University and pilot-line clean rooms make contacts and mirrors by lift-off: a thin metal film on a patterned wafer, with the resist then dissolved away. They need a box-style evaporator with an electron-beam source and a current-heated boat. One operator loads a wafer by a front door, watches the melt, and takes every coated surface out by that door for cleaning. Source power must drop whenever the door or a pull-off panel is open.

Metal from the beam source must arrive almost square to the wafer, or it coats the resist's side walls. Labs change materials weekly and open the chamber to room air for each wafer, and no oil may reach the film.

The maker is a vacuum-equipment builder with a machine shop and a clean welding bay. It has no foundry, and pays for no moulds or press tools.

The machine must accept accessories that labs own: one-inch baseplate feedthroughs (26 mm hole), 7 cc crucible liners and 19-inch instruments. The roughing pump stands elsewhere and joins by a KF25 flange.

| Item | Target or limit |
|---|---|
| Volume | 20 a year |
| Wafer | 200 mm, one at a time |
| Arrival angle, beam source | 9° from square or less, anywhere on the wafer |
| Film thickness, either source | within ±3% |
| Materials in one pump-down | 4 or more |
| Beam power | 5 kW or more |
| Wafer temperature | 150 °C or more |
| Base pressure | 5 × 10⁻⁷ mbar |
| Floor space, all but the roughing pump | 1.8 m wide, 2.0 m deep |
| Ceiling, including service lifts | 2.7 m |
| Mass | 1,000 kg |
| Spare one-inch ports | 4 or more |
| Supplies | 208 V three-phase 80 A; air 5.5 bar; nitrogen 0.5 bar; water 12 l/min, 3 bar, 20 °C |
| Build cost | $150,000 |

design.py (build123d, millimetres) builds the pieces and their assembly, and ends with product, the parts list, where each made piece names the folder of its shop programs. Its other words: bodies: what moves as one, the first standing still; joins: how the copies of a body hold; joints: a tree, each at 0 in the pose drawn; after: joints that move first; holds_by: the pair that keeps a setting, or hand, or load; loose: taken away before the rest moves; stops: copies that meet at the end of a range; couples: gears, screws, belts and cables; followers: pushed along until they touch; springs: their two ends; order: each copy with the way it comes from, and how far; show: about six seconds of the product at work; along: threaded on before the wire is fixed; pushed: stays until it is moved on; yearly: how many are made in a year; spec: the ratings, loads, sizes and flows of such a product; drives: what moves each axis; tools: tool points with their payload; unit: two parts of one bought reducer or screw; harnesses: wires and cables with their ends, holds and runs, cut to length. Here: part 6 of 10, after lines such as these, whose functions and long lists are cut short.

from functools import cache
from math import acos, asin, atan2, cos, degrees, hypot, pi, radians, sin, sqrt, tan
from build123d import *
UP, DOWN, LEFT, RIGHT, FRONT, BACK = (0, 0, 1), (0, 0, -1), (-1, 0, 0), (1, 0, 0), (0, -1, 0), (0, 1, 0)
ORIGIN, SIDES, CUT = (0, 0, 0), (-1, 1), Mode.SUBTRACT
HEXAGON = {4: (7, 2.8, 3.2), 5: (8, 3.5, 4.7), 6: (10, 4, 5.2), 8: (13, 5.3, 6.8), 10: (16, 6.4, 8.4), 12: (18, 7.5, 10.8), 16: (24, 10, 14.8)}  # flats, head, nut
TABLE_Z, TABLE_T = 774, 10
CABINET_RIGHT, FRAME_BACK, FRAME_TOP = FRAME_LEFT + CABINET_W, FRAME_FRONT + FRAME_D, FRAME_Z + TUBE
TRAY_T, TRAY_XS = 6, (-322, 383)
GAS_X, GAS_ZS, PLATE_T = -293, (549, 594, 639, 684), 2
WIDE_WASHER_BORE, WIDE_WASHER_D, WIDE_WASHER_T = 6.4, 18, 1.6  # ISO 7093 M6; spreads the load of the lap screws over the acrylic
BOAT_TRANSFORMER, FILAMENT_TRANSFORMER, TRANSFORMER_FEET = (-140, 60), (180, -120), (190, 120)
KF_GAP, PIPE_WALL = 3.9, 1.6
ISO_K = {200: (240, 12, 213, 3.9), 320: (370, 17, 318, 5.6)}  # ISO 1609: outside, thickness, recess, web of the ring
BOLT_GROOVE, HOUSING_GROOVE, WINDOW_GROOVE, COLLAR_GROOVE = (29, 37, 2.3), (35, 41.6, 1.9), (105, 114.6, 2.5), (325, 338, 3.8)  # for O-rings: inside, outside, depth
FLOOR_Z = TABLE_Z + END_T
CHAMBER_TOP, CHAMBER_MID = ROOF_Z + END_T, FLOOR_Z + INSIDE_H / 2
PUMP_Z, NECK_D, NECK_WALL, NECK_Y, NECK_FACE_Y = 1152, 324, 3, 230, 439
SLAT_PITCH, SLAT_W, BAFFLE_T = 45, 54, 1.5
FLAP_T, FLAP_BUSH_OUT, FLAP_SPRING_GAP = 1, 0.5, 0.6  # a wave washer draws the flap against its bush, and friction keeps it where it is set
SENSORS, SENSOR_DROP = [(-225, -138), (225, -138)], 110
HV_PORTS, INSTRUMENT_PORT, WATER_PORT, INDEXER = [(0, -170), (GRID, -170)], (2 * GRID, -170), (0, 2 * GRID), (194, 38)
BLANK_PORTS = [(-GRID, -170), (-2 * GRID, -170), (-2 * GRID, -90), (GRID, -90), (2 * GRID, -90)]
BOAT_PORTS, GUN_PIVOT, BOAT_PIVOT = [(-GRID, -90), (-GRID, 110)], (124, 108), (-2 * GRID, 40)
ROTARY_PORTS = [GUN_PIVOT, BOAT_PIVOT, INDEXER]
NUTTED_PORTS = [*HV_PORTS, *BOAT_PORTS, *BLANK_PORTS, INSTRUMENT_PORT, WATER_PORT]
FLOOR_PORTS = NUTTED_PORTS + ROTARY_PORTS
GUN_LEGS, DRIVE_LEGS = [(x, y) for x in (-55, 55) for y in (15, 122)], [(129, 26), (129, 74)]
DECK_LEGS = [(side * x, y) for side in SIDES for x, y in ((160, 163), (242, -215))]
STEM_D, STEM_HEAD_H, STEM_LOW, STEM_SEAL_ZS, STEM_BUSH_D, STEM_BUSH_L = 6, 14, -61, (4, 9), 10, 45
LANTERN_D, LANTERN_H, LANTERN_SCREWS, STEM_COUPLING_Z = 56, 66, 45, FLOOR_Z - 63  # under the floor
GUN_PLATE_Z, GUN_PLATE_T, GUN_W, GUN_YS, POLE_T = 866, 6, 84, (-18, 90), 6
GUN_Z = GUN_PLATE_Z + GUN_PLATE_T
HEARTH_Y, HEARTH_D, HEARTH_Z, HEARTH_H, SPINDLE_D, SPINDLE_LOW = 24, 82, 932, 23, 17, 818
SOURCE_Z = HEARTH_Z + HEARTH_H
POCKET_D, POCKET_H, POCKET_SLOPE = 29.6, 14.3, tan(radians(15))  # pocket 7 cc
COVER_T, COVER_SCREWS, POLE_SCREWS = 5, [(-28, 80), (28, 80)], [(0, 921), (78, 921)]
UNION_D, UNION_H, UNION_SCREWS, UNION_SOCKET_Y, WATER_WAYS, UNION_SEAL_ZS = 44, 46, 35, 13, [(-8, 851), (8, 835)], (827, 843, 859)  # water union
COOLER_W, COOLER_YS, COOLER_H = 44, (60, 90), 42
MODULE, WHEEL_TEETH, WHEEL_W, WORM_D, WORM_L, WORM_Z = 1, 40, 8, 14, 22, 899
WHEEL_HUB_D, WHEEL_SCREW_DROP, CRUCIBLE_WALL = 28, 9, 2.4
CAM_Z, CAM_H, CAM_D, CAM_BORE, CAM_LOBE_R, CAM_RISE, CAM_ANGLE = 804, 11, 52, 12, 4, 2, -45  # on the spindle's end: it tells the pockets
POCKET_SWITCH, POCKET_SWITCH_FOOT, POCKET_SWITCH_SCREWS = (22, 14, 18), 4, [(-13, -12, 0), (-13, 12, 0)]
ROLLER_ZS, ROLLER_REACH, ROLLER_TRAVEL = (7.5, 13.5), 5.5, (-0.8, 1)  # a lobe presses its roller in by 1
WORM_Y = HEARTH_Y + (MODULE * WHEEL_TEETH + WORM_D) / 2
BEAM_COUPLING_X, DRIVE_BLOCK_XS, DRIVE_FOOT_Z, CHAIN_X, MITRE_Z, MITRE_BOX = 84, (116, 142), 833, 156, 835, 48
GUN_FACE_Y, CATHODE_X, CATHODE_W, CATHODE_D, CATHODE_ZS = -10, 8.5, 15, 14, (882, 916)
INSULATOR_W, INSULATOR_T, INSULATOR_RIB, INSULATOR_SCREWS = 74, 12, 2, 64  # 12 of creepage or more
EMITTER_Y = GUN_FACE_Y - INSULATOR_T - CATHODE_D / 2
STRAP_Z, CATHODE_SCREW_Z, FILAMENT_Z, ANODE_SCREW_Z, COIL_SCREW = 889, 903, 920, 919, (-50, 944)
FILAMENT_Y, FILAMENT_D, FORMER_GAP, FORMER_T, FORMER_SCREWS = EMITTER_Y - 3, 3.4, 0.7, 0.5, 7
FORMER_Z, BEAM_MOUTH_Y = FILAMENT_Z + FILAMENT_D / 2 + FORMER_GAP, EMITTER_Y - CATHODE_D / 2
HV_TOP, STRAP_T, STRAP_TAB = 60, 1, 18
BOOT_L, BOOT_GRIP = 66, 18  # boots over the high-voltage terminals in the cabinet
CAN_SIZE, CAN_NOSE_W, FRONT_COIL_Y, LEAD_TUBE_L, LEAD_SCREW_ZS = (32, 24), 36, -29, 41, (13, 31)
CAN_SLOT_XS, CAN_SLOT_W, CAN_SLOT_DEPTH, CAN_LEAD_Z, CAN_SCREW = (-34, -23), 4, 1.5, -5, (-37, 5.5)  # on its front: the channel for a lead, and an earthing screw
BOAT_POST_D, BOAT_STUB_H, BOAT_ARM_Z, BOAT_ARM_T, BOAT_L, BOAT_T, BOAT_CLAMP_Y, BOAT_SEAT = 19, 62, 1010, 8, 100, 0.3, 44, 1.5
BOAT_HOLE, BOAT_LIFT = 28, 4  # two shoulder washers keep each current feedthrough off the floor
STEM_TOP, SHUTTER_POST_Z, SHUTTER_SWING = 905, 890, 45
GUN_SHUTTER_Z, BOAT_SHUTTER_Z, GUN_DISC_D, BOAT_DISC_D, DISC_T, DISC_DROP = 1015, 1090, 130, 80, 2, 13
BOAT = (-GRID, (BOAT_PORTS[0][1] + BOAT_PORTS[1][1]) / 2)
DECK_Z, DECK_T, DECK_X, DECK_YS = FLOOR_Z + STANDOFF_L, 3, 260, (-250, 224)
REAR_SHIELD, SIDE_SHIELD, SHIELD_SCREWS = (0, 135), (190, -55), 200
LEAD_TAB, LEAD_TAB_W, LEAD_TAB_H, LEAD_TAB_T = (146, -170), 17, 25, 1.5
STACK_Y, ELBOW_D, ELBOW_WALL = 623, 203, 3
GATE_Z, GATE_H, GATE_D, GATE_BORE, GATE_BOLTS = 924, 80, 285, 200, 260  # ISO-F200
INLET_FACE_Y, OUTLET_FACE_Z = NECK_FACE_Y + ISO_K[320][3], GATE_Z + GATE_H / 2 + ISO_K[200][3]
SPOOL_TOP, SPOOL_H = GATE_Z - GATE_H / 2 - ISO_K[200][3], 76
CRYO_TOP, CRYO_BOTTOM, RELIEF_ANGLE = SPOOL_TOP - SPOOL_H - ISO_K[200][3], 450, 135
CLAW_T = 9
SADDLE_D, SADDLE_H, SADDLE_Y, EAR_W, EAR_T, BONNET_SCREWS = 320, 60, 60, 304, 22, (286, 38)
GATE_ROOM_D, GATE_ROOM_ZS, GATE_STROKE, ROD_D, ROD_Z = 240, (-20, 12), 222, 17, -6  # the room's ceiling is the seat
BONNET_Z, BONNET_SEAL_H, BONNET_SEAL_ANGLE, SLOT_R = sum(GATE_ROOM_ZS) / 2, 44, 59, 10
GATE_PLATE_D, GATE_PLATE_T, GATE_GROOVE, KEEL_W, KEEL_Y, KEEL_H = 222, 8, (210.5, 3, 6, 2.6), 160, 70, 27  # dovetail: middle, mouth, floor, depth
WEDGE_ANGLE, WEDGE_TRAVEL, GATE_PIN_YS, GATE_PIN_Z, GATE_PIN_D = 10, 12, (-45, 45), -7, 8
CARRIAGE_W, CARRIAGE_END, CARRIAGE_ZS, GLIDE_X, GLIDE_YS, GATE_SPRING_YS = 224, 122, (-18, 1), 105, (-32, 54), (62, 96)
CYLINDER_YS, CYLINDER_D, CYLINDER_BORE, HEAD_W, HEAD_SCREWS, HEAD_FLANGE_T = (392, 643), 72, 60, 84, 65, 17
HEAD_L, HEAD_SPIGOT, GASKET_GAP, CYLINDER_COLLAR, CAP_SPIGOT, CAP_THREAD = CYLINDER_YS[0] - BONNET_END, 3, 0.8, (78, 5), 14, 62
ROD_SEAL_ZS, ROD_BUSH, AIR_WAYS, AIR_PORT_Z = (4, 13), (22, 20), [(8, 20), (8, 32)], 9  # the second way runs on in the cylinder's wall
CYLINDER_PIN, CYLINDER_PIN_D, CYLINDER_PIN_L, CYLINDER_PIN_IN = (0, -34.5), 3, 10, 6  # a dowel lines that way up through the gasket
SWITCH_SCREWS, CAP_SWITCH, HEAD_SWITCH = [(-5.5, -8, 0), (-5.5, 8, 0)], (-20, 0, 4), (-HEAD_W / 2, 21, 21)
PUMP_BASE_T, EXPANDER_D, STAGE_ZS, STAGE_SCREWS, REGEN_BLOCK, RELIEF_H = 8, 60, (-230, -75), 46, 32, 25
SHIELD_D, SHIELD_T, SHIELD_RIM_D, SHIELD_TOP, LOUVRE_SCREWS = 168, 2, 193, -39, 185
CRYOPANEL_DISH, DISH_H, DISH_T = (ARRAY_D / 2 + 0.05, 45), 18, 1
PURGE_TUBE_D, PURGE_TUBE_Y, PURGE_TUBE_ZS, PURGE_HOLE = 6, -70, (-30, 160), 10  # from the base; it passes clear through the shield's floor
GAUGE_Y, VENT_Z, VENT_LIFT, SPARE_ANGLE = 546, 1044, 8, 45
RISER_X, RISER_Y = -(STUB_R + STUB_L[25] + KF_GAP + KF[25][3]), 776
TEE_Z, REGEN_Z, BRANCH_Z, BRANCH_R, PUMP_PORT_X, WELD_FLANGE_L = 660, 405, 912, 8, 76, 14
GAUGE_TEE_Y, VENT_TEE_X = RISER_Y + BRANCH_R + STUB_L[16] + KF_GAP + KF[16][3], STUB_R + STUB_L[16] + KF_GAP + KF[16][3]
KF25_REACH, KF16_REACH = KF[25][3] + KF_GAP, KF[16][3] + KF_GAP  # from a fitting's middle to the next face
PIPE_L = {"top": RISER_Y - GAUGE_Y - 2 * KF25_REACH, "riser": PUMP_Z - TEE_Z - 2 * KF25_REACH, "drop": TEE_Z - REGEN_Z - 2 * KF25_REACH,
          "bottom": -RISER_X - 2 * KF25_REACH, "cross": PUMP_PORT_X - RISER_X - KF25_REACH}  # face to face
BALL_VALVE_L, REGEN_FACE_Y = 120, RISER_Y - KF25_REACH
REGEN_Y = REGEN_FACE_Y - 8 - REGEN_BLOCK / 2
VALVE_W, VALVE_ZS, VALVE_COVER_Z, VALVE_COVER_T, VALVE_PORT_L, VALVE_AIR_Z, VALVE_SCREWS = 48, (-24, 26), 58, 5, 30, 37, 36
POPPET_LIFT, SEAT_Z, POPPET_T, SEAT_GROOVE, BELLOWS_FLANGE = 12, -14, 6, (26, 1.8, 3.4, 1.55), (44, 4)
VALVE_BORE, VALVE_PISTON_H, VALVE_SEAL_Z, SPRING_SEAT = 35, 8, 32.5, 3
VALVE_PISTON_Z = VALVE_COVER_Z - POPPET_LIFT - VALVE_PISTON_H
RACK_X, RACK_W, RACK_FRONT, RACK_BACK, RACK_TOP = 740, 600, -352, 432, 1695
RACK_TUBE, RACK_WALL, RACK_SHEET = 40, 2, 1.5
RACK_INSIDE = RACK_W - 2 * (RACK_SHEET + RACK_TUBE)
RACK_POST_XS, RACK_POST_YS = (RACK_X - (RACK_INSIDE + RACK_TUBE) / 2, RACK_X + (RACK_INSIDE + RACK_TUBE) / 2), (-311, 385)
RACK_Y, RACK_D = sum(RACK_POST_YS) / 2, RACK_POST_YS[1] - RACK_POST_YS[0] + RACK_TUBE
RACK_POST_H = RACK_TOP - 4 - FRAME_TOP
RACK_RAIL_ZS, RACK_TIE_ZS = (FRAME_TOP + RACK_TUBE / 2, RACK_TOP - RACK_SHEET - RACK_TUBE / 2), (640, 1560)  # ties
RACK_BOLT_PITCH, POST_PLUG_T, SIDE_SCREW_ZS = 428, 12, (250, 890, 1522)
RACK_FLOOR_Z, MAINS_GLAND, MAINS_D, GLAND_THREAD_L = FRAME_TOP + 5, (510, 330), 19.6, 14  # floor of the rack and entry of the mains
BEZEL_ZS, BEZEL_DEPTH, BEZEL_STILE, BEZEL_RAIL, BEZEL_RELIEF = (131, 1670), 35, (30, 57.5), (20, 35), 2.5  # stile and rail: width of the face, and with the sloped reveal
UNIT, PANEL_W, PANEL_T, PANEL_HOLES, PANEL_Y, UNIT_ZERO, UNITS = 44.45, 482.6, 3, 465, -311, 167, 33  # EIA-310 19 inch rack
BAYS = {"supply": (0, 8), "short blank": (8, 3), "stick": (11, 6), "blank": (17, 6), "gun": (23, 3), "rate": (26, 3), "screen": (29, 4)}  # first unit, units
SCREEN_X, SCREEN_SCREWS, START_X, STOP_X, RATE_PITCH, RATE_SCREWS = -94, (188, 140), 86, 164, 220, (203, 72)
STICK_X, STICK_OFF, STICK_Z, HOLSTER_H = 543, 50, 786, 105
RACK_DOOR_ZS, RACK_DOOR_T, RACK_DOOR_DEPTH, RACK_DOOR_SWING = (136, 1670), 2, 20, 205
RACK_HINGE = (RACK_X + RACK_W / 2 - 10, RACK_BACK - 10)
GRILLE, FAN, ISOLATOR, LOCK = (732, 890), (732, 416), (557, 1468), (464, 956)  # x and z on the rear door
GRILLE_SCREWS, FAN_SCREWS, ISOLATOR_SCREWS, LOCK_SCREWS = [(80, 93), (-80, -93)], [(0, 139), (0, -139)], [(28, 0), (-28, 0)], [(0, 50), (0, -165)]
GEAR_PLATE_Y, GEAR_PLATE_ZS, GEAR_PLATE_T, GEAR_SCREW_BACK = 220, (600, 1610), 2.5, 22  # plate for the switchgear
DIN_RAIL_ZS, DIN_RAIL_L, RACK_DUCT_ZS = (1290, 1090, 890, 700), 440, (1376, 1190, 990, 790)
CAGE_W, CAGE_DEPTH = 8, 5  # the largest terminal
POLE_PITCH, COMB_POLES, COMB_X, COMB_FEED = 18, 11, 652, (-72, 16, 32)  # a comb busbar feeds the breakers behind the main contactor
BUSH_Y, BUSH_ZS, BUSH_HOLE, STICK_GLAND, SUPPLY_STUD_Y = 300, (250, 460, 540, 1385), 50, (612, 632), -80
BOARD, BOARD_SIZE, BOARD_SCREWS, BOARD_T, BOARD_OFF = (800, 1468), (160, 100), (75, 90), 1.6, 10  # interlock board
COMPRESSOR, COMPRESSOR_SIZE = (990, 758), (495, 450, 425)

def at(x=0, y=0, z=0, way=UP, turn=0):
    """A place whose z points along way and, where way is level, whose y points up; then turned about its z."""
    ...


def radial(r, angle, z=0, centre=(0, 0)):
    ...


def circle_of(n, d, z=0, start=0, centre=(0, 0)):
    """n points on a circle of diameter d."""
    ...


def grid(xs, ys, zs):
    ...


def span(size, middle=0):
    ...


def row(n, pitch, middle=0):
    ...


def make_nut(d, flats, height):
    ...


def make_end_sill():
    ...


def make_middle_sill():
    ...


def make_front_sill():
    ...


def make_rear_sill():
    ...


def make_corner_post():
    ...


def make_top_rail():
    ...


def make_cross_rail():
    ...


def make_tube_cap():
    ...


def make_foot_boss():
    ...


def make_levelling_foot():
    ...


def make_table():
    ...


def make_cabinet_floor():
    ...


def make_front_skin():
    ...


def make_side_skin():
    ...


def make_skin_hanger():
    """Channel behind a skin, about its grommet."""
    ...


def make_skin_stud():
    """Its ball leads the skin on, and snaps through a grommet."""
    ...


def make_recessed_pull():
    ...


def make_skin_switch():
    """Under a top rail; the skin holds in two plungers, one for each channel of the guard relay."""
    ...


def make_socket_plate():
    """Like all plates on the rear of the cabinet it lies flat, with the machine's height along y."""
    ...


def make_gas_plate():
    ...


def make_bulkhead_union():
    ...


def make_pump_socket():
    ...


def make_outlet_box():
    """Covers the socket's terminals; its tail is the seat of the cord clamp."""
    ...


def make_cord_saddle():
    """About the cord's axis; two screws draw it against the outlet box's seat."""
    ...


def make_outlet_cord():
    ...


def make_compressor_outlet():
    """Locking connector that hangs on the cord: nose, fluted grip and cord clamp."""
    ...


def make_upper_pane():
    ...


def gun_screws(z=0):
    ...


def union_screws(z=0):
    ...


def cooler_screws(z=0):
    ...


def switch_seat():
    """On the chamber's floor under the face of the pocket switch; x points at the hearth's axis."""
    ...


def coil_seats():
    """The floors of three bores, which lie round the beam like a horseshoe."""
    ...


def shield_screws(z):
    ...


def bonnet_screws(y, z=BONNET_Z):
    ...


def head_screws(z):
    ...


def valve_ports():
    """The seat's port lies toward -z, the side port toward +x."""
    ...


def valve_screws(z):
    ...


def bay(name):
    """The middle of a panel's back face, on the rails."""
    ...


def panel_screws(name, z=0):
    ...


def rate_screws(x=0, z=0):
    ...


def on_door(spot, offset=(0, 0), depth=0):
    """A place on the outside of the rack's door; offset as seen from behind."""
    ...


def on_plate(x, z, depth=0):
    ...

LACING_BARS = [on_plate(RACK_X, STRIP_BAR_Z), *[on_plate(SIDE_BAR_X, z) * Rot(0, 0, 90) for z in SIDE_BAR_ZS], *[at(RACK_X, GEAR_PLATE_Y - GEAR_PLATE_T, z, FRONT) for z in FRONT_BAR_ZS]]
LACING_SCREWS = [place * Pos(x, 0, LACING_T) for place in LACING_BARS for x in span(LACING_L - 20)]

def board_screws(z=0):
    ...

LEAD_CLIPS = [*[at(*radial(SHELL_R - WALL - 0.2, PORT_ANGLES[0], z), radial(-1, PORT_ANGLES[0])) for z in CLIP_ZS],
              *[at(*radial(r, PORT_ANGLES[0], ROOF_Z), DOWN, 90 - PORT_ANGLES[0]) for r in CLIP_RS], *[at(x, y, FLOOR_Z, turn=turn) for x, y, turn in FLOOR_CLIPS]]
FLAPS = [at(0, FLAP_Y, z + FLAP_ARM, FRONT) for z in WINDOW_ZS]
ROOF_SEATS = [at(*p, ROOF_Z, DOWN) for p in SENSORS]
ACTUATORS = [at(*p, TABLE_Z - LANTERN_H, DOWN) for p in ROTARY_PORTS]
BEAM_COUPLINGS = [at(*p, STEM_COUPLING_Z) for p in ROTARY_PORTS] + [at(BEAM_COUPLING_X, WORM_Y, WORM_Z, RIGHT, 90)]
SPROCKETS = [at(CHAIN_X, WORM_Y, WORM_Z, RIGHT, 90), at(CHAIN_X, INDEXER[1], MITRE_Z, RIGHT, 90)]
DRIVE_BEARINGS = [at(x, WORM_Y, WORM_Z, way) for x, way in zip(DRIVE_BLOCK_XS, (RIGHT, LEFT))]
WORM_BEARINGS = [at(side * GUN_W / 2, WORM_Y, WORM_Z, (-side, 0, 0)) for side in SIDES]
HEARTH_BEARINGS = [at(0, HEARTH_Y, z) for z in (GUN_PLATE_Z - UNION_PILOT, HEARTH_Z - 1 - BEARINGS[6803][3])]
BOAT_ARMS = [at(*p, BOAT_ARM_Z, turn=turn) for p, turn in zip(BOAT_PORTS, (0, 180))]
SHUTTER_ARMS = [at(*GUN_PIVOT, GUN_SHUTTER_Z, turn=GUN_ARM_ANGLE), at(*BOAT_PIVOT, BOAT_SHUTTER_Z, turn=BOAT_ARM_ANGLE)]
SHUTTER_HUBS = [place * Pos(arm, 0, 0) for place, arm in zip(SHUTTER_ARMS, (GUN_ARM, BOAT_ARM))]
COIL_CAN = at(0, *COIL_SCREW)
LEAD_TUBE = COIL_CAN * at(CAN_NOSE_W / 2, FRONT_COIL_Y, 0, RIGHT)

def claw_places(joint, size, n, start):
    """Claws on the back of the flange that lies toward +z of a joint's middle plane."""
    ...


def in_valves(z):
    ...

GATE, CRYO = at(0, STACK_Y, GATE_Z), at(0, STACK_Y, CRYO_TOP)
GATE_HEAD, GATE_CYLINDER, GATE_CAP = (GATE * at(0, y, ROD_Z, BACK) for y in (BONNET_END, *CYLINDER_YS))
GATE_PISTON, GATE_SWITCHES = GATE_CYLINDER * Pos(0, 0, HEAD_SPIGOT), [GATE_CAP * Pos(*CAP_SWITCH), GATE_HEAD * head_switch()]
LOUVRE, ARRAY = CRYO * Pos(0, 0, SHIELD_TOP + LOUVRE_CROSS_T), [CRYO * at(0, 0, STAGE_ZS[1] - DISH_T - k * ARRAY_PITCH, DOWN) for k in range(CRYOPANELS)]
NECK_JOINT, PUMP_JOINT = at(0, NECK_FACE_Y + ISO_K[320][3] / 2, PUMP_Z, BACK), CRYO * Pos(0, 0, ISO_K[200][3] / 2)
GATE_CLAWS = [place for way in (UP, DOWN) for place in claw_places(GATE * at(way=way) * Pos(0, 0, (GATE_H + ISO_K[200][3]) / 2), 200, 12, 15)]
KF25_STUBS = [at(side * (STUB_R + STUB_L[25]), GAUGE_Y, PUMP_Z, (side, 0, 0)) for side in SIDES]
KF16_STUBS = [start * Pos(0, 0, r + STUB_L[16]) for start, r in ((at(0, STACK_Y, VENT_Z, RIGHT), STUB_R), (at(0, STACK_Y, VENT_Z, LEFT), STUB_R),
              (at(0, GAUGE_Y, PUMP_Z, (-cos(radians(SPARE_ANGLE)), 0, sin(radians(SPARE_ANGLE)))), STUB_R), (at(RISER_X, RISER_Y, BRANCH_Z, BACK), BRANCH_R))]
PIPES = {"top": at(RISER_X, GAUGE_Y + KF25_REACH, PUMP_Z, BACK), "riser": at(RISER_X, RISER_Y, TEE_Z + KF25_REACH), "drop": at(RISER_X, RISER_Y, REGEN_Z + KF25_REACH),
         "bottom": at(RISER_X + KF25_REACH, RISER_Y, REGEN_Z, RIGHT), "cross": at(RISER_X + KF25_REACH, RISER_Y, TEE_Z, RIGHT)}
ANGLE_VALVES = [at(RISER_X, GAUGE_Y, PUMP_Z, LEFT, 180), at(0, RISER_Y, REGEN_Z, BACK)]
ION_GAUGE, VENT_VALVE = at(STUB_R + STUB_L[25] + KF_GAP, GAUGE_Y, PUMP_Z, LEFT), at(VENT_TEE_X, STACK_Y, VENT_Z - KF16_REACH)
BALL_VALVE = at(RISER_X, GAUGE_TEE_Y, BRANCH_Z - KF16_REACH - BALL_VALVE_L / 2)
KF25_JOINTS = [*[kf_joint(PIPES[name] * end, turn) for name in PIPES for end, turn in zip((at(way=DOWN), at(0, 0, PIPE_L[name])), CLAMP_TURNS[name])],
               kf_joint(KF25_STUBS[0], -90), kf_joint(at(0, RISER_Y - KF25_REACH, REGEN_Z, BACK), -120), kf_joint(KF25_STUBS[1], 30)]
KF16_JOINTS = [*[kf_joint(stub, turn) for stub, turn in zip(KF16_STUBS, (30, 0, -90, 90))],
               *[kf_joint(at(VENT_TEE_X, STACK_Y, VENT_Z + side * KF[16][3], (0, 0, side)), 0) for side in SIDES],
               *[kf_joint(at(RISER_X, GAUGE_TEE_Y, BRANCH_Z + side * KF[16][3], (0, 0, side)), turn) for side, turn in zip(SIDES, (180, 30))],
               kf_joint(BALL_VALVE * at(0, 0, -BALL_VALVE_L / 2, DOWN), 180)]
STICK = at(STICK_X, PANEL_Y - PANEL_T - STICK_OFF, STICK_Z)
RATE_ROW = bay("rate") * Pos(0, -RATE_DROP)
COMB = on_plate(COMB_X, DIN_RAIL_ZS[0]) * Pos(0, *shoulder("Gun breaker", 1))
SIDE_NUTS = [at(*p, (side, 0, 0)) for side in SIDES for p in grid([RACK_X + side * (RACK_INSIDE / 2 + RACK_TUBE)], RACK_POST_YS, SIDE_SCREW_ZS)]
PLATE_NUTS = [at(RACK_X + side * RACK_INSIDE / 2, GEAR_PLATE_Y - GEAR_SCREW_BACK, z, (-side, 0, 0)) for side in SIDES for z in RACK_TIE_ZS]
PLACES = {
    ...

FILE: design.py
    # Sources, shutters and shields
    "Floor seal": [at(*p, FLOOR_Z + 1.15) for p in FLOOR_PORTS],
    "Roof seal": [place * Pos(0, 0, 1.15) for place in ROOF_SEATS],
    "Floor nut": [at(*p, TABLE_Z - BOAT_LIFT * (p in BOAT_PORTS), DOWN) for p in NUTTED_PORTS],
    "Roof nut": [at(*p, CHAMBER_TOP) for p in SENSORS],
    "Blank plug": [at(*p, FLOOR_Z) for p in BLANK_PORTS],
    "High voltage feedthrough": [at(*p, FLOOR_Z) for p in HV_PORTS],
    "Terminal boot": [at(*p, FLOOR_Z - 110 + BOOT_GRIP, DOWN) for p in HV_PORTS] + [at(x, FILAMENT_TRANSFORMER[1], FRAME_TOP + TRAY_T + 255 - BOOT_GRIP) for x in span(70, FILAMENT_TRANSFORMER[0])],
    "Shield cup": [at(*p, FLOOR_Z) for p in HV_PORTS],
    "Cup screw": [at(x - 28, y, FLOOR_Z + 6, LEFT) for x, y in HV_PORTS],
    "Instrument feedthrough": [at(*INSTRUMENT_PORT, FLOOR_Z)],
    "Water feedthrough": [at(*WATER_PORT, FLOOR_Z)],
    "Stem housing": [at(*p, FLOOR_Z) for p in ROTARY_PORTS],
    "Stem seal": [at(*p, FLOOR_Z + z) for p in ROTARY_PORTS for z in STEM_SEAL_ZS],
    "Stem bush": [at(*p, FLOOR_Z) for p in ROTARY_PORTS] + [place * Pos(0, 0, STEM_BUSH_L - FLAP_BUSH_OUT) for place in FLAPS],
    "Lantern": [at(*p, TABLE_Z, DOWN) for p in ROTARY_PORTS],
    "Shutter stem": [at(*p, FLOOR_Z) for p in ROTARY_PORTS[:2]],
    "Indexer stem": [at(*INDEXER, FLOOR_Z)],
    "Stem collar": [at(*p, FLOOR_Z + STEM_HEAD_H + 0.1) for p in ROTARY_PORTS[:2]],
    "Collar set screw": [at(x + 9, y, FLOOR_Z + STEM_HEAD_H + 4.6, RIGHT) for x, y in ROTARY_PORTS[:2]],
    "Beam coupling": BEAM_COUPLINGS,
    "Coupling set screw": [place * at(8.5, 0, z, RIGHT) for place in BEAM_COUPLINGS for z in span(0.6 * 28)],
    "Shutter actuator": ACTUATORS[:2],
    "Actuator shaft": ACTUATORS[:2],
    "Indexer motor": ACTUATORS[2:],
    "Indexer motor shaft": ACTUATORS[2:],
    "Actuator screw": [place * Pos(0, y, 6) for place in ACTUATORS for y in span(LANTERN_SCREWS)],
    "Mitre gearbox": [at(*INDEXER, MITRE_Z)],
    "Gearbox screw": [at(INDEXER[0], y, 2 * MITRE_Z - FLOOR_Z - STEM_HEAD_H) for y in span(30, INDEXER[1])],
    "Mitre input": [at(*INDEXER, MITRE_Z)],
    "Mitre output": [at(*INDEXER, MITRE_Z, RIGHT, 90)],
    "Sprocket": SPROCKETS,
    "Sprocket set screw": [place * at(8.5, 0, 7, RIGHT) for place in SPROCKETS],
    "Chain": [at(CHAIN_X, INDEXER[1], MITRE_Z, RIGHT, degrees(atan2(WORM_Z - MITRE_Z, WORM_Y - INDEXER[1])))],
    "Drive leg": [at(*p, FLOOR_Z) for p in DRIVE_LEGS],
    "Drive block": [at(DRIVE_BLOCK_XS[0], WORM_Y, WORM_Z)],
    "Drive block screw": [at(*p, DRIVE_FOOT_Z + 11) for p in DRIVE_LEGS],
    "Drive bearing outer": DRIVE_BEARINGS,
    "Drive bearing inner": DRIVE_BEARINGS,
    "Drive shaft": [at(BEAM_COUPLING_X + 2, WORM_Y, WORM_Z, RIGHT, 90)],
    "Gun leg": [at(*p, FLOOR_Z) for p in GUN_LEGS],
    "Gun plate": [at(0, 0, GUN_PLATE_Z)],
    "Gun leg screw": [at(*p, GUN_Z) for p in GUN_LEGS],
    "Gun body screw": [at(*p, DOWN) for p in gun_screws(GUN_PLATE_Z)],
    "Gun body": [at(0, 0, GUN_Z)],
    "Hearth": [at(0, HEARTH_Y, HEARTH_Z)],
    "Crucible": [at(*p) for p in circle_of(4, 2 * HEARTH_Y, SOURCE_Z, -90, (0, HEARTH_Y))],
    "Charge": [at(*p) for p in circle_of(4, 2 * HEARTH_Y, SOURCE_Z - POCKET_H + CRUCIBLE_WALL, -90, (0, HEARTH_Y))],
    "Hearth spindle": [at(0, HEARTH_Y, HEARTH_Z)],
    "Hearth bearing outer": HEARTH_BEARINGS,
    "Hearth bearing inner": HEARTH_BEARINGS,
    "Worm wheel": [at(0, HEARTH_Y, WORM_Z)],
    "Pocket cam": [at(0, HEARTH_Y, CAM_Z)],
    "Cam set screw": [at(-CAM_BORE / 2 - 5.5, HEARTH_Y, CAM_Z + CAM_H / 2, LEFT)],
    "Pocket switch": [switch_seat()],
    "Switch roller": [switch_seat() * Pos(0, 0, z) for z in ROLLER_ZS],
    "Pocket switch screw": [switch_seat() * Pos(x, y, POCKET_SWITCH_FOOT) for x, y, _ in POCKET_SWITCH_SCREWS],
    "Wheel set screw": [at(-SPINDLE_D / 2 - 5.5, HEARTH_Y, WORM_Z - WHEEL_SCREW_DROP, LEFT)],
    "Worm": [at(0, WORM_Y, WORM_Z, RIGHT, 90)],
    "Worm bearing outer": WORM_BEARINGS,
    "Worm bearing inner": WORM_BEARINGS,
    "Water union": [at(0, HEARTH_Y, GUN_PLATE_Z)],
    "Union seal": [at(0, HEARTH_Y, z) for z in UNION_SEAL_ZS],
    "Union screw": [at(*p, DOWN) for p in union_screws(GUN_PLATE_Z - UNION_H)],
    "Gun supply tube": [at(WATER_WAYS[0][0], HEARTH_Y + UNION_SOCKET_Y, WATER_WAYS[0][1])],
    "Gun return tube": [at(WATER_WAYS[1][0], HEARTH_Y + UNION_SOCKET_Y, WATER_WAYS[1][1])],
    "Gun cooler": [at(0, 0, GUN_Z)],
    "Cooler screw": [at(*p, DOWN) for p in cooler_screws(GUN_Z - COOLER_H)],
    "Hearth cover": [at(0, 0, SOURCE_Z + 0.5)],
    "Cover screw": [at(*p, SOURCE_Z + 3) for p in COVER_SCREWS],
    "Pole plate": [at(x, 0, GUN_Z, RIGHT) for x in (-GUN_W / 2 - POLE_T, GUN_W / 2)],
    "Pole screw": [at(side * (GUN_W / 2 + POLE_T), y, z, (side, 0, 0)) for side in SIDES for y, z in (*POLE_SCREWS, COIL_SCREW)],
    "Gun magnet": [at(0, GUN_YS[1], GUN_Z + 12)],
    "Coil can": [COIL_CAN],
    "Can screw": [COIL_CAN * at(CAN_SCREW[0], -CAN_SIZE[0] / 2, CAN_SCREW[1], FRONT)],
    "Coil core": [COIL_CAN * seat for seat in coil_seats()],
    "Sweep winding": [COIL_CAN * seat for seat in coil_seats()],
    "Coil lead tube": [LEAD_TUBE],
    "Lead set screw": [LEAD_TUBE * at(-10, 0, z, LEFT) for z in LEAD_SCREW_ZS],
    "Emitter insulator": [at(0, GUN_FACE_Y, CATHODE_SCREW_Z, FRONT)],
    "Insulator screw": [at(x, GUN_FACE_Y - INSULATOR_T, CATHODE_SCREW_Z, FRONT) for x in span(INSULATOR_SCREWS)],
    "Cathode block": [at(x, EMITTER_Y, CATHODE_SCREW_Z) for x in span(2 * CATHODE_X)],
    "Cathode screw": [at(x, BEAM_MOUTH_Y, CATHODE_SCREW_Z, FRONT) for x in span(2 * CATHODE_X)],
    "Filament set screw": [at(side * (CATHODE_X + 6.5), FILAMENT_Y, CATHODE_ZS[1] - 4, (side, 0, 0)) for side in SIDES],
    "Filament": [at(0, FILAMENT_Y, FILAMENT_Z)],
    "Beam former": [at(0, EMITTER_Y, FORMER_Z)],
    "Former screw": [at(x, EMITTER_Y + CATHODE_D / 4, FORMER_Z + FORMER_T) for x in span(FORMER_SCREWS, -CATHODE_X)],
    "Anode": [at(0, GUN_FACE_Y, ANODE_SCREW_Z)],
    "Anode screw": [at(x, GUN_FACE_Y - 1, ANODE_SCREW_Z, FRONT) for x in span(44)],
    "Left strap": [at(*HV_PORTS[0], FLOOR_Z + HV_TOP)],
    "Right strap": [at(*HV_PORTS[1], FLOOR_Z + HV_TOP)],
    "Strap nut": [at(*p, FLOOR_Z + HV_TOP + STRAP_T) for p in HV_PORTS],
    "Strap screw": [at(side * (CATHODE_X + CATHODE_W / 2 + STRAP_T), EMITTER_Y, STRAP_Z, (side, 0, 0)) for side in SIDES],
    "Boat feedthrough": [at(*p, FLOOR_Z) for p in BOAT_PORTS],
    "Feedthrough insulator": [at(*p, z, way) for z, way in ((FLOOR_Z, UP), (TABLE_Z, DOWN)) for p in BOAT_PORTS],
    "Insulator seal": [at(*p, FLOOR_Z + BOAT_LIFT + 1.15) for p in BOAT_PORTS],
    "Boat post": [at(*p, FLOOR_Z + BOAT_STUB_H) for p in BOAT_PORTS],
    "Boat arm": BOAT_ARMS,
    "Boat arm screw": [place * Pos(0, 0, BOAT_ARM_T) for place in BOAT_ARMS],
    "Boat clamp": [place * Pos(0, BOAT_CLAMP_Y, BOAT_ARM_T) for place in BOAT_ARMS],
    "Boat clamp screw": [place * Pos(0, BOAT_CLAMP_Y, BOAT_ARM_T + 6) for place in BOAT_ARMS],
    "Boat": [at(*BOAT, BOAT_ARM_Z + BOAT_ARM_T - BOAT_SEAT)],
    "Gun shutter post": [at(*GUN_PIVOT, SHUTTER_POST_Z)],
    "Boat shutter post": [at(*BOAT_PIVOT, SHUTTER_POST_Z)],
    "Shutter post screw": [at(x + 8.5, y, SHUTTER_POST_Z + 8, RIGHT) for x, y in ROTARY_PORTS[:2]],
    "Gun shutter arm": SHUTTER_ARMS[:1],
    "Boat shutter arm": SHUTTER_ARMS[1:],
    "Shutter hub": SHUTTER_HUBS,
    "Shutter arm screw": [place * Pos(0, 0, 19) for place in SHUTTER_ARMS + SHUTTER_HUBS],
    "Gun shutter disc": [SHUTTER_HUBS[0] * Pos(0, 0, -DISC_DROP - DISC_T)],
    "Boat shutter disc": [SHUTTER_HUBS[1] * Pos(0, 0, -DISC_DROP - DISC_T)],
    "Deck leg": [at(*p, FLOOR_Z) for p in DECK_LEGS],
    "Deck": [at(0, 0, DECK_Z)],
    "Lead tab": [at(*LEAD_TAB, DECK_Z)],
    "Lead clip": LEAD_CLIPS,
    "Deck screw": [at(*p, DECK_Z + DECK_T) for p in DECK_LEGS],
    "Rear shield": [at(*REAR_SHIELD, DECK_Z + DECK_T)],
    "Side shield": [at(*SIDE_SHIELD, DECK_Z + DECK_T, turn=-90)],
    "Shield screw": [at(*p) for p in shield_screws(DECK_Z + DECK_T + BAFFLE_T)],
    # Pump stack, roughing line and gauges
    "Neck ring": [NECK_JOINT],
    "Stack ring": [at(0, STACK_Y, z - ISO_K[200][3] / 2) for z in (OUTLET_FACE_Z, GATE_Z - GATE_H / 2, SPOOL_TOP - SPOOL_H)],
    "Neck claw": claw_places(NECK_JOINT, 320, 8, 0),
    "Neck claw nut": claw_places(NECK_JOINT * Rot(180, 0, 0), 320, 8, 0),
    "Neck claw bolt": [place * Pos(0, 0, CLAW_T) for place in claw_places(NECK_JOINT, 320, 8, 0)],
    "Gate claw": GATE_CLAWS,
    "Gate claw bolt": [place * Pos(0, 0, CLAW_T) for place in GATE_CLAWS],
    "Pump claw": claw_places(PUMP_JOINT * Rot(180, 0, 0), 200, 6, 0),
    "Pump claw nut": claw_places(PUMP_JOINT, 200, 6, 0),
    "Pump claw bolt": [place * Pos(0, 0, CLAW_T) for place in claw_places(PUMP_JOINT * Rot(180, 0, 0), 200, 6, 0)],
    "Reducing flange": [at(0, INLET_FACE_Y, PUMP_Z, FRONT)],
    "Elbow inlet": [at(0, STACK_Y, PUMP_Z, BACK)],
    "Elbow outlet": [at(0, STACK_Y, PUMP_Z)],
    "Stack flange": [at(0, STACK_Y, OUTLET_FACE_Z, DOWN), at(0, STACK_Y, SPOOL_TOP), at(0, STACK_Y, SPOOL_TOP - SPOOL_H, DOWN), CRYO],
    "Spool tube": [at(0, STACK_Y, SPOOL_TOP - SPOOL_H + ISO_K[200][1] - 4)],
    "KF25 stub": KF25_STUBS,
    "KF16 stub": KF16_STUBS,
    "Gate valve body": [GATE],
    "Bonnet half": [GATE * Pos(0, 0, BONNET_Z) * Rot(0, turn, 0) for turn in (180, 0)],
    "Bonnet flange": [GATE * Pos(0, 0, BONNET_Z)],
    "Bonnet seal": [GATE],
    "Bonnet screw": [GATE * at(*p, BACK) for p in bonnet_screws(SADDLE_Y + EAR_T)],
    "Gate": [GATE * Pos(0, 0, GATE_ROOM_ZS[1])],
    "Gate seal": [GATE * Pos(0, 0, GATE_ROOM_ZS[1] - GATE_GROOVE[3] / 2)],
    "Wedge shoe": [GATE * at(side * KEEL_W / 2, y, GATE_PIN_Z, (side, 0, 0), side * WEDGE_ANGLE) for side in SIDES for y in GATE_PIN_YS],
    "Gate pin": [GATE * at(0, 28.06 - GATE_ROOM_D / 2, GATE_PIN_Z, FRONT)],
    "Gate carriage": [GATE],
    "Carriage glide": [GATE * Pos(*p) for p in grid(span(2 * GLIDE_X), GLIDE_YS, CARRIAGE_ZS[:1])],
    "Gate spring": [GATE * at(0, GATE_SPRING_YS[0], ROD_Z, BACK)],
    "Gate rod": [GATE * at(0, CARRIAGE_END, ROD_Z, BACK)],
    "Gate actuator head": [GATE_HEAD],
    "Rod seal": [GATE_HEAD * Pos(0, 0, z) for z in ROD_SEAL_ZS],
    "Rod bush": [GATE_PISTON * Pos(0, 0, -ROD_BUSH[1])],
    "Cylinder gasket": [GATE_CYLINDER],
    "Cylinder pin": [GATE_CYLINDER * Pos(*CYLINDER_PIN, -CYLINDER_PIN_IN)],
    "Gate cylinder": [GATE_CYLINDER * Pos(0, 0, GASKET_GAP)],
    "Cylinder flange": [GATE_CYLINDER],
    "Cylinder screw": [GATE_CYLINDER * Pos(*p) for p in head_screws(HEAD_FLANGE_T - 7)],
    "Gate piston": [GATE_PISTON],
    "Piston seal": [GATE_PISTON * Pos(0, 0, 5), GATE_CAP * Pos(0, 0, 3.5 - CAP_SPIGOT)],
    "Piston magnet": [GATE_PISTON * Pos(0, 0, 9)],
    "Gate cylinder cap": [GATE_CAP],
    "Gate switch": GATE_SWITCHES,
    "Gate switch screw": [place * Pos(x, y, 8) for place in GATE_SWITCHES for x, y, _ in SWITCH_SCREWS],
    "Air fitting": [GATE_HEAD * at(HEAD_W / 2, y, AIR_PORT_Z, RIGHT) for _, y in AIR_WAYS] + [place * at(0, VALVE_W / 2, VALVE_AIR_Z, BACK) for place in ANGLE_VALVES],
    "Cryopump vessel": [at(0, STACK_Y, CRYO_BOTTOM + PUMP_BASE_T)],
    "Cryopump base": [at(0, STACK_Y, CRYO_BOTTOM)],
    "Regeneration elbow": [at(0, REGEN_Y, REGEN_Z)],
    "Relief valve": [at(*radial(ELBOW_D / 2, RELIEF_ANGLE, CRYO_BOTTOM + RELIEF_H, (0, STACK_Y)), radial(1, RELIEF_ANGLE))],
    "Purge tube": [at(0, STACK_Y + PURGE_TUBE_Y, CRYO_BOTTOM)],
    "Cold head": [at(0, STACK_Y, CRYO_BOTTOM)],
    "Radiation shield": [CRYO * Pos(0, 0, STAGE_ZS[0] + SHIELD_T)],
    "Stage screw": [CRYO * Pos(*p) for p in circle_of(4, STAGE_SCREWS, STAGE_ZS[0] + SHIELD_T, 45)],
    "Array sleeve": [CRYO * Pos(0, 0, STAGE_ZS[1])],
    "Cryopanel": ARRAY,
    "Panel spacer": ARRAY[:-1],
    "Charcoal pad": ARRAY,
    "Array nut": ARRAY[-1:],
    "Array screw": [CRYO * Pos(0, 0, STAGE_ZS[1] + 4)],
    "Louvre cross": [CRYO * Pos(0, 0, SHIELD_TOP)],
    "First louvre ring": [LOUVRE * Pos(0, 0, DISH_T)],
    "Second louvre ring": [LOUVRE * Pos(0, 0, DISH_T)],
    "Third louvre ring": [LOUVRE * Pos(0, 0, DISH_T)],
    "Fourth louvre ring": [LOUVRE * Pos(0, 0, DISH_T)],
    "Louvre screw": [LOUVRE * Pos(*p) for p in circle_of(4, LOUVRE_SCREWS)],
    "Angle valve body": ANGLE_VALVES,
    "Valve port": [place * port for place in ANGLE_VALVES for port in valve_ports()],
    "Poppet": in_valves(SEAT_Z),
    "Poppet seal": in_valves(SEAT_Z + SEAT_GROOVE[3] / 2),
    "Valve bellows": in_valves(SEAT_Z + POPPET_T),
    "Bellows flange": in_valves(VALVE_ZS[1] - BELLOWS_FLANGE[1]),
    "Bellows seal": in_valves(VALVE_ZS[1] - BELLOWS_FLANGE[1] + HOUSING_GROOVE[2] / 2),
    "Valve spring": in_valves(SEAT_Z + POPPET_T),
    "Valve cylinder": ANGLE_VALVES,
    "Poppet stem seal": in_valves(VALVE_SEAL_Z),
    "Valve piston": in_valves(VALVE_PISTON_Z),
    "Valve piston seal": in_valves(VALVE_PISTON_Z + 4.5),
    "Valve cover": in_valves(VALVE_COVER_Z),
    "Valve screw": [place * Pos(*p) for place in ANGLE_VALVES for p in valve_screws(VALVE_COVER_Z + 2)],
    "Pipe flange": [PIPES[name] * end for name in PIPES for end in (at(way=DOWN), at(0, 0, PIPE_L[name]))] + [at(0, REGEN_FACE_Y, REGEN_Z, BACK)],
    "Top pipe": [PIPES["top"]],
    "Riser pipe": [PIPES["riser"]],
    "Drop pipe": [PIPES["drop"]],
    "Bottom pipe": [PIPES["bottom"]],
    "Cross pipe": [PIPES["cross"]],
    "KF25 elbow": [at(RISER_X, RISER_Y, PUMP_Z, turn=-90), at(RISER_X, RISER_Y, REGEN_Z, DOWN)],
    "KF25 tee": [at(RISER_X, RISER_Y, TEE_Z)],
    "KF16 tee": [at(VENT_TEE_X, STACK_Y, VENT_Z, turn=180), at(RISER_X, GAUGE_TEE_Y, BRANCH_Z, turn=-90)],
    "KF25 blank": [at(PUMP_PORT_X + KF_GAP, RISER_Y, TEE_Z, LEFT)],

    "KF16 blank": [place * at(0, 0, KF_GAP, DOWN) for place in KF16_STUBS[1:3]],
    "KF25 ring": KF25_JOINTS,
    "KF16 ring": KF16_JOINTS,
    "KF25 clamp": KF25_JOINTS,
    "KF25 clamp jaw": [place * Rot(180, 0, 0) for place in KF25_JOINTS],
    "KF16 clamp": KF16_JOINTS,
    "KF16 clamp jaw": [place * Rot(180, 0, 0) for place in KF16_JOINTS],
    "Ion gauge": [ION_GAUGE],
    "Vacuum switch": [at(VENT_TEE_X, STACK_Y, VENT_Z + KF16_REACH, DOWN)],
    "Vent valve": [VENT_VALVE],
    "Vent valve stem": [VENT_VALVE],
    "Foreline gauge": [at(RISER_X, GAUGE_TEE_Y, BRANCH_Z + KF16_REACH, DOWN)],
    "Ball valve": [BALL_VALVE],
    "Ball valve lever": [BALL_VALVE],
    "Pirani gauge": [BALL_VALVE * at(0, 0, -BALL_VALVE_L / 2 - KF_GAP, turn=180)],
    # Control rack
    "Rack post": [at(*p, turn=180 * (p[0] > RACK_X)) for p in grid(RACK_POST_XS, RACK_POST_YS, [FRAME_TOP + RACK_POST_H / 2])],
    "Rack cross rail": [at(*p) for p in grid([RACK_X], RACK_POST_YS, RACK_RAIL_ZS)],
    "Rack bolt": [at(*p) for p in grid(span(RACK_BOLT_PITCH, RACK_X), RACK_POST_YS, [FRAME_TOP + RACK_WALL])],
    "Rack side rail": [at(*p) for p in grid(RACK_POST_XS, [RACK_Y], RACK_RAIL_ZS + RACK_TIE_ZS)],
    "Rivet nut": SIDE_NUTS + PLATE_NUTS,
    "Post plug": [at(*p) for p in grid(RACK_POST_XS, RACK_POST_YS, [RACK_TOP - RACK_SHEET - POST_PLUG_T])],
    "Rack floor": [at(RACK_X, RACK_Y, RACK_FLOOR_Z)],
    "Mains gland": [at(*MAINS_GLAND, RACK_FLOOR_Z, DOWN)],
    "Gland nut": [at(*MAINS_GLAND, RACK_FLOOR_Z + PLATE_T)],
    "Rack shelf": [at(RACK_X, RACK_Y + 4, FRAME_TOP + RACK_TUBE)],
    "Panel rail": [Pos(RACK_X + side * RACK_INSIDE / 2, PANEL_Y, UNIT_ZERO + UNITS * UNIT / 2) * Rot(0, 90 + 90 * side, 0) for side in SIDES],
    "Bezel stile": [Pos(RACK_X + side * RACK_W / 2, RACK_FRONT, sum(BEZEL_ZS) / 2) * Rot(0, 90 + 90 * side, 0) for side in SIDES],
    "Bezel rail": [Pos(RACK_X, RACK_FRONT, z) * Rot(0, turn, 0) for z, turn in zip(BEZEL_ZS, (-90, 90))],
    "Left rack side": [at(RACK_X - RACK_W / 2, RACK_Y)],
    "Right rack side": [at(RACK_X + RACK_W / 2, RACK_Y, turn=180)],
    "Rack grommet": [at(RACK_X - RACK_W / 2, BUSH_Y, z, RIGHT) for z in BUSH_ZS],
    "Rack side screw": [place * Pos(0, 0, sheet) for places, sheet in ((SIDE_NUTS, RACK_SHEET), (PLATE_NUTS, GEAR_PLATE_T)) for place in places],
    "Rack lid": [at(RACK_X, (RACK_FRONT + RACK_BACK) / 2, RACK_TOP)],
    "Rack lid screw": [at(*p) for p in grid(RACK_POST_XS, RACK_POST_YS, [RACK_TOP])],
    "Panel screw": [bay(name) * Pos(*p) for name in BAYS for p in panel_screws(name, PANEL_T)],
    "Short blank panel": [bay("short blank")],
    "Lead grommet": [at(STICK_GLAND[0], PANEL_Y, STICK_GLAND[1], FRONT)],
    "Blank panel": [bay("blank")],
    "Stick panel": [bay("stick")],
    "Screen panel": [bay("screen")],
    "Touchscreen": [bay("screen") * Pos(SCREEN_X, 0, PANEL_T)],
    "Touchscreen glass": [bay("screen") * Pos(SCREEN_X, 0, PANEL_T + 7)],
    "Touchscreen screw": [bay("screen") * at(*p, DOWN) for p in grid(span(SCREEN_SCREWS[0], SCREEN_X), span(SCREEN_SCREWS[1]), [0])],
    "Start button": [bay("screen") * Pos(START_X, 0, PANEL_T)],
    "Stop button base": [bay("screen") * Pos(STOP_X, 0, PANEL_T)],
    "Emergency stop button": [bay("screen") * Pos(STOP_X, 0, PANEL_T)],
    "Button nut": [bay("screen") * at(x, 0, 0, DOWN) for x in (START_X, STOP_X)],
    "Rate panel": [bay("rate")],
    "Rate controller": [RATE_ROW * Pos(x, 0, PANEL_T) for x in span(RATE_PITCH)],
    "Rate display": [RATE_ROW * Pos(x - 12, 4, PANEL_T + 4) for x in span(RATE_PITCH)],
    "Rate screw": [RATE_ROW * Pos(*p) for x in span(RATE_PITCH) for p in rate_screws(x, PANEL_T + 6)],
    "Gun controller": [bay("gun")],
    "Gun supply": [bay("supply")],
    "Stick holster": [STICK],
    "Holster screw": [at(STICK_X, PANEL_Y, z, BACK) for z in span(70, STICK_Z - HOLSTER_H / 2)],
    "Earthing stick": [STICK],
    "Stick guard": [STICK],
    "Stick tip": [STICK],
    "Rack door": [on_door((RACK_X, sum(RACK_DOOR_ZS) / 2))],
    "Rack hinge bush": [at(*RACK_HINGE, z, way) for z, way in zip(RACK_DOOR_ZS, (UP, DOWN))],
    "Rack hinge plate": [at(*RACK_HINGE, z) for z in (RACK_DOOR_ZS[0] - 6, RACK_DOOR_ZS[1] + 1)],
    "Rack hinge pin": [at(*RACK_HINGE, RACK_DOOR_ZS[0] - 6), at(*RACK_HINGE, RACK_DOOR_ZS[1] + 7, DOWN)],
    "Outlet grille": [on_door(GRILLE)],
    "Filter fan": [on_door(FAN)],
    "Grille screw": [on_door(spot, p, 6) for spot, screws in ((GRILLE, GRILLE_SCREWS), (FAN, FAN_SCREWS)) for p in screws],
    "Isolator bezel": [on_door(ISOLATOR)],
    "Isolator handle": [on_door(ISOLATOR)],
    "Lock plate": [on_door(LOCK)],
    "Handle screw": [on_door(spot, p, -RACK_DOOR_T) * Rot(180, 0, 0) for spot, screws in ((ISOLATOR, ISOLATOR_SCREWS), (LOCK, LOCK_SCREWS)) for p in screws],
    "Lock lever": [on_door(LOCK)],
    "Lock cam": [on_door(LOCK, depth=-15)],
    "Lock cam washer": [on_door(LOCK, depth=-15 - WIDE_WASHER_T)],
    "Lock cam screw": [on_door(LOCK, depth=-15 - WIDE_WASHER_T) * Rot(180, 0, 0)],
    "Lock keeper": [at(LOCK[0], RACK_POST_YS[1] + RACK_TUBE / 2, LOCK[1] - 41)],
    "Switchgear plate": [at(RACK_X, GEAR_PLATE_Y)],
    "DIN rail": [on_plate(RACK_X, z) for z in DIN_RAIL_ZS],
    "Rack duct": [on_plate(RACK_X, z) for z in RACK_DUCT_ZS],
    "Lacing bar": LACING_BARS,
    "Rail screw": [on_plate(x, z, t) for zs, t in ((DIN_RAIL_ZS, 1), (RACK_DUCT_ZS, 2)) for z in zs for x in span(DIN_RAIL_L - 20, RACK_X)] + LACING_SCREWS
                  + [on_plate(ISOLATOR[0], z, 4) for z in span(116, ISOLATOR[1])],
    "Gun breaker": [on_plate(COMB_X - 4 * POLE_PITCH, DIN_RAIL_ZS[0])],
    "Branch breaker": [on_plate(x, DIN_RAIL_ZS[0]) for x in (*row(4, 2 * POLE_PITCH, COMB_X + 1.5 * POLE_PITCH), 780)],
    "Comb busbar": [COMB],
    "Busbar screw": [COMB * Pos(x, 0, CAGE_DEPTH) for x in row(COMB_POLES, POLE_PITCH)],
    "Main contactor": [on_plate(870, DIN_RAIL_ZS[0])],
    "Control supply": [on_plate(555, DIN_RAIL_ZS[1])],
    "Lamp thyristor": [on_plate(660, DIN_RAIL_ZS[1])],
    "Rotation drive": [on_plate(740, DIN_RAIL_ZS[1])],
    "Indexer drive": [on_plate(815, DIN_RAIL_ZS[1])],
    "Safety relay": [on_plate(x, DIN_RAIL_ZS[1]) for x in (880, 932)],  # for the stop button, and for the guards
    "PLC": [on_plate(670, DIN_RAIL_ZS[2])],
    "Pump contactor": [on_plate(925, DIN_RAIL_ZS[2])],
    "Source contactor": [on_plate(877, DIN_RAIL_ZS[2]), on_plate(611, DIN_RAIL_ZS[1])],  # for the gun, and for boat and lamps
    "Terminal strip": [on_plate(RACK_X, DIN_RAIL_ZS[3])],
    "Interlock board": [on_plate(*BOARD, BOARD_OFF)],
    "Board standoff": [on_plate(*BOARD) * Pos(*p) for p in board_screws()],
    "Board screw": [on_plate(*BOARD) * Pos(*p) for p in board_screws(BOARD_OFF + BOARD_T)],
    "Isolator switch": [on_plate(*ISOLATOR)],
    "Isolator shaft": [on_plate(*ISOLATOR)],
    "Helium compressor": [at(*COMPRESSOR)],
    "Compressor front": [at(COMPRESSOR[0], COMPRESSOR[1] + COMPRESSOR_SIZE[1] / 2 - 12, 0, BACK)],
}

STOCK = {  # a standard part is one line of the parts list, whatever its uses
    "Button screw M3x12": ("Socket screw", "Saddle screw"),
    "Button screw M3x8": ("Cup screw", "Former screw", "Louvre screw", "Board screw"),
    "Button screw M4x10": ("Tie mount screw", "Cut-out screw", "Strap screw", "Stage screw", "Touchscreen screw", "Holster screw", "Rate screw", "Grille screw", "Handle screw"),
    "Button screw M5x10": ("Duct screw", "Shield screw", "Bracket screw", "Panel screw", "Rail screw", "Pane screw", "Rack side screw"),
    "Button screw M6x12": ("Floor screw", "Rear plate screw", "Pane post screw", "Pane sill screw", "Water screw", "Transformer screw", "Earth bolt", "Gun leg screw", "Deck screw", "Array screw", "Rack bolt", "Lock cam screw", "Lamp screw"),
    "Button screw M8x25": ("Keeper screw", "Collar screw", "Boat arm screw"),
    "Cap screw M4x16": ("Hub screw", "Actuator screw", "Busbar screw", "Skin switch screw", "Holder cross screw", "Gate switch screw", "Door switch screw"),
    "Cap screw M4x50": ("Gearbox screw", "Union screw", "Cooler screw", "Valve screw"),
    "Cap screw M5x16": ("Air bank screw", "Window screw", "Latch screw", "Motor post screw", "Boat clamp screw", "Shutter arm screw"),
    "Cap screw M6x20": ("Motor screw", "Drive block screw", "Cylinder screw", "Pane lap screw"),
    "Cap screw M8x35": ("Chamber bolt", "Bonnet screw"),
    "Dowel pin 8x28": ("Gate pin", "Rack hinge pin"),
    "E-clip 9": ("Hinge clip", "Rotor clip"),
    "Grommet 13": ("Lead grommet", "Skin grommet"),
    "Jam nut": ("Floor nut", "Roof nut"),
    "Long standoff": ("Deck leg", "Heater post"),
    "Nut M6": ("Earth nut", "Port nut", "Strap nut", "Pane nut"),
    "O-ring 16.7x2": ("Union seal", "Rod seal"),
    "O-ring 29.5x3": ("Floor seal", "Insulator seal", "Roof seal", "Valve piston seal"),
    "O-ring 35.5x2.5": ("Housing seal", "Bellows seal"),
    "O-ring 5.8x1.5": ("Flap seal", "Stem seal", "Poppet stem seal"),
    "Power contactor": ("Source contactor", "Pump contactor"),
    "Set screw M4x6": ("Collar set screw", "Coupling set screw", "Sprocket set screw", "Wheel set screw", "Lead set screw", "Filament set screw", "Shutter post screw", "Lever set screw", "Jaw set screw", "Hub set screw", "Cam set screw"),
    "Thin nut M32": ("Housing nut", "Array nut", "Gland nut"),
    "Vacuum bearing inner": ("Drive bearing inner", "Worm bearing inner"),
    "Vacuum bearing outer": ("Drive bearing outer", "Worm bearing outer"),
    "Vented screw M3x20": ("Insulator screw", "Cathode screw"),
    "Vented screw M4x12": ("Gun body screw", "Cover screw", "Pole screw", "Anode screw", "Can screw", "Pocket switch screw"),
    "Wide washer M6": ("Pane washer", "Lock cam washer", "Pane post washer"),
}
PLACES |= {name: [place for use in uses for place in PLACES[use]] for name, uses in STOCK.items()}

if __name__ == "__main__":
    assembly = Compound(children=[
        *[place * make_end_sill() for place in PLACES["End sill"]],  # End sill
        *[place * make_middle_sill() for place in PLACES["Middle sill"]],  # Middle sill
        *[place * make_front_sill() for place in PLACES["Front sill"]],  # Front sill
        *[place * make_rear_sill() for place in PLACES["Rear sill"]],  # Rear sill
        *[place * make_corner_post() for place in PLACES["Corner post"]],  # Corner post
        *[place * make_top_rail() for place in PLACES["Top rail"]],  # Top rail
        *[place * make_cross_rail() for place in PLACES["Cross rail"]],  # Cross rail
        *[place * make_tube_cap() for place in PLACES["Tube cap"]],  # Tube cap
        *[place * make_foot_boss() for place in PLACES["Foot boss"]],  # Foot boss
        *[place * make_levelling_foot() for place in PLACES["Levelling foot"]],  # Levelling foot
        *[place * make_nut(16, HEXAGON[16][0], 8) for place in PLACES["Foot lock nut"]],  # Foot lock nut
        *[place * make_table() for place in PLACES["Table"]],  # Table
        *[place * make_cabinet_floor() for place in PLACES["Cabinet floor"]],  # Cabinet floor
        *[place * make_front_skin() for place in PLACES["Front skin"]],  # Front skin
        *[place * make_side_skin() for place in PLACES["Side skin"]],  # Side skin
        *[place * make_skin_hanger() for place in PLACES["Skin hanger"]],  # Skin hanger
        *[place * make_skin_stud() for place in PLACES["Skin stud"]],  # Skin stud
        *[place * make_recessed_pull() for place in PLACES["Recessed pull"]],  # Recessed pull
        *[place * make_skin_switch() for place in PLACES["Skin switch"]],  # Skin switch
        *[place * make_socket_plate() for place in PLACES["Socket plate"]],  # Socket plate
        *[place * make_gas_plate() for place in PLACES["Gas plate"]],  # Gas plate
        *[place * make_bulkhead_union() for place in PLACES["Bulkhead union"]],  # Bulkhead union
        *[place * make_nut(12, 17, 4) for place in PLACES["Bulkhead nut"]],  # Bulkhead nut
        *[place * make_pump_socket() for place in PLACES["Pump socket"]],  # Pump socket
        *[place * make_outlet_box() for place in PLACES["Outlet box"]],  # Outlet box
        *[place * make_outlet_cord() for place in PLACES["Outlet cord"]],  # Outlet cord
        *[place * make_cord_saddle() for place in PLACES["Cord saddle"]],  # Cord saddle
        *[place * make_compressor_outlet() for place in PLACES["Compressor outlet"]],  # Compressor outlet
        *[place * make_upper_pane() for place in PLACES["Upper pane"]],  # Upper pane
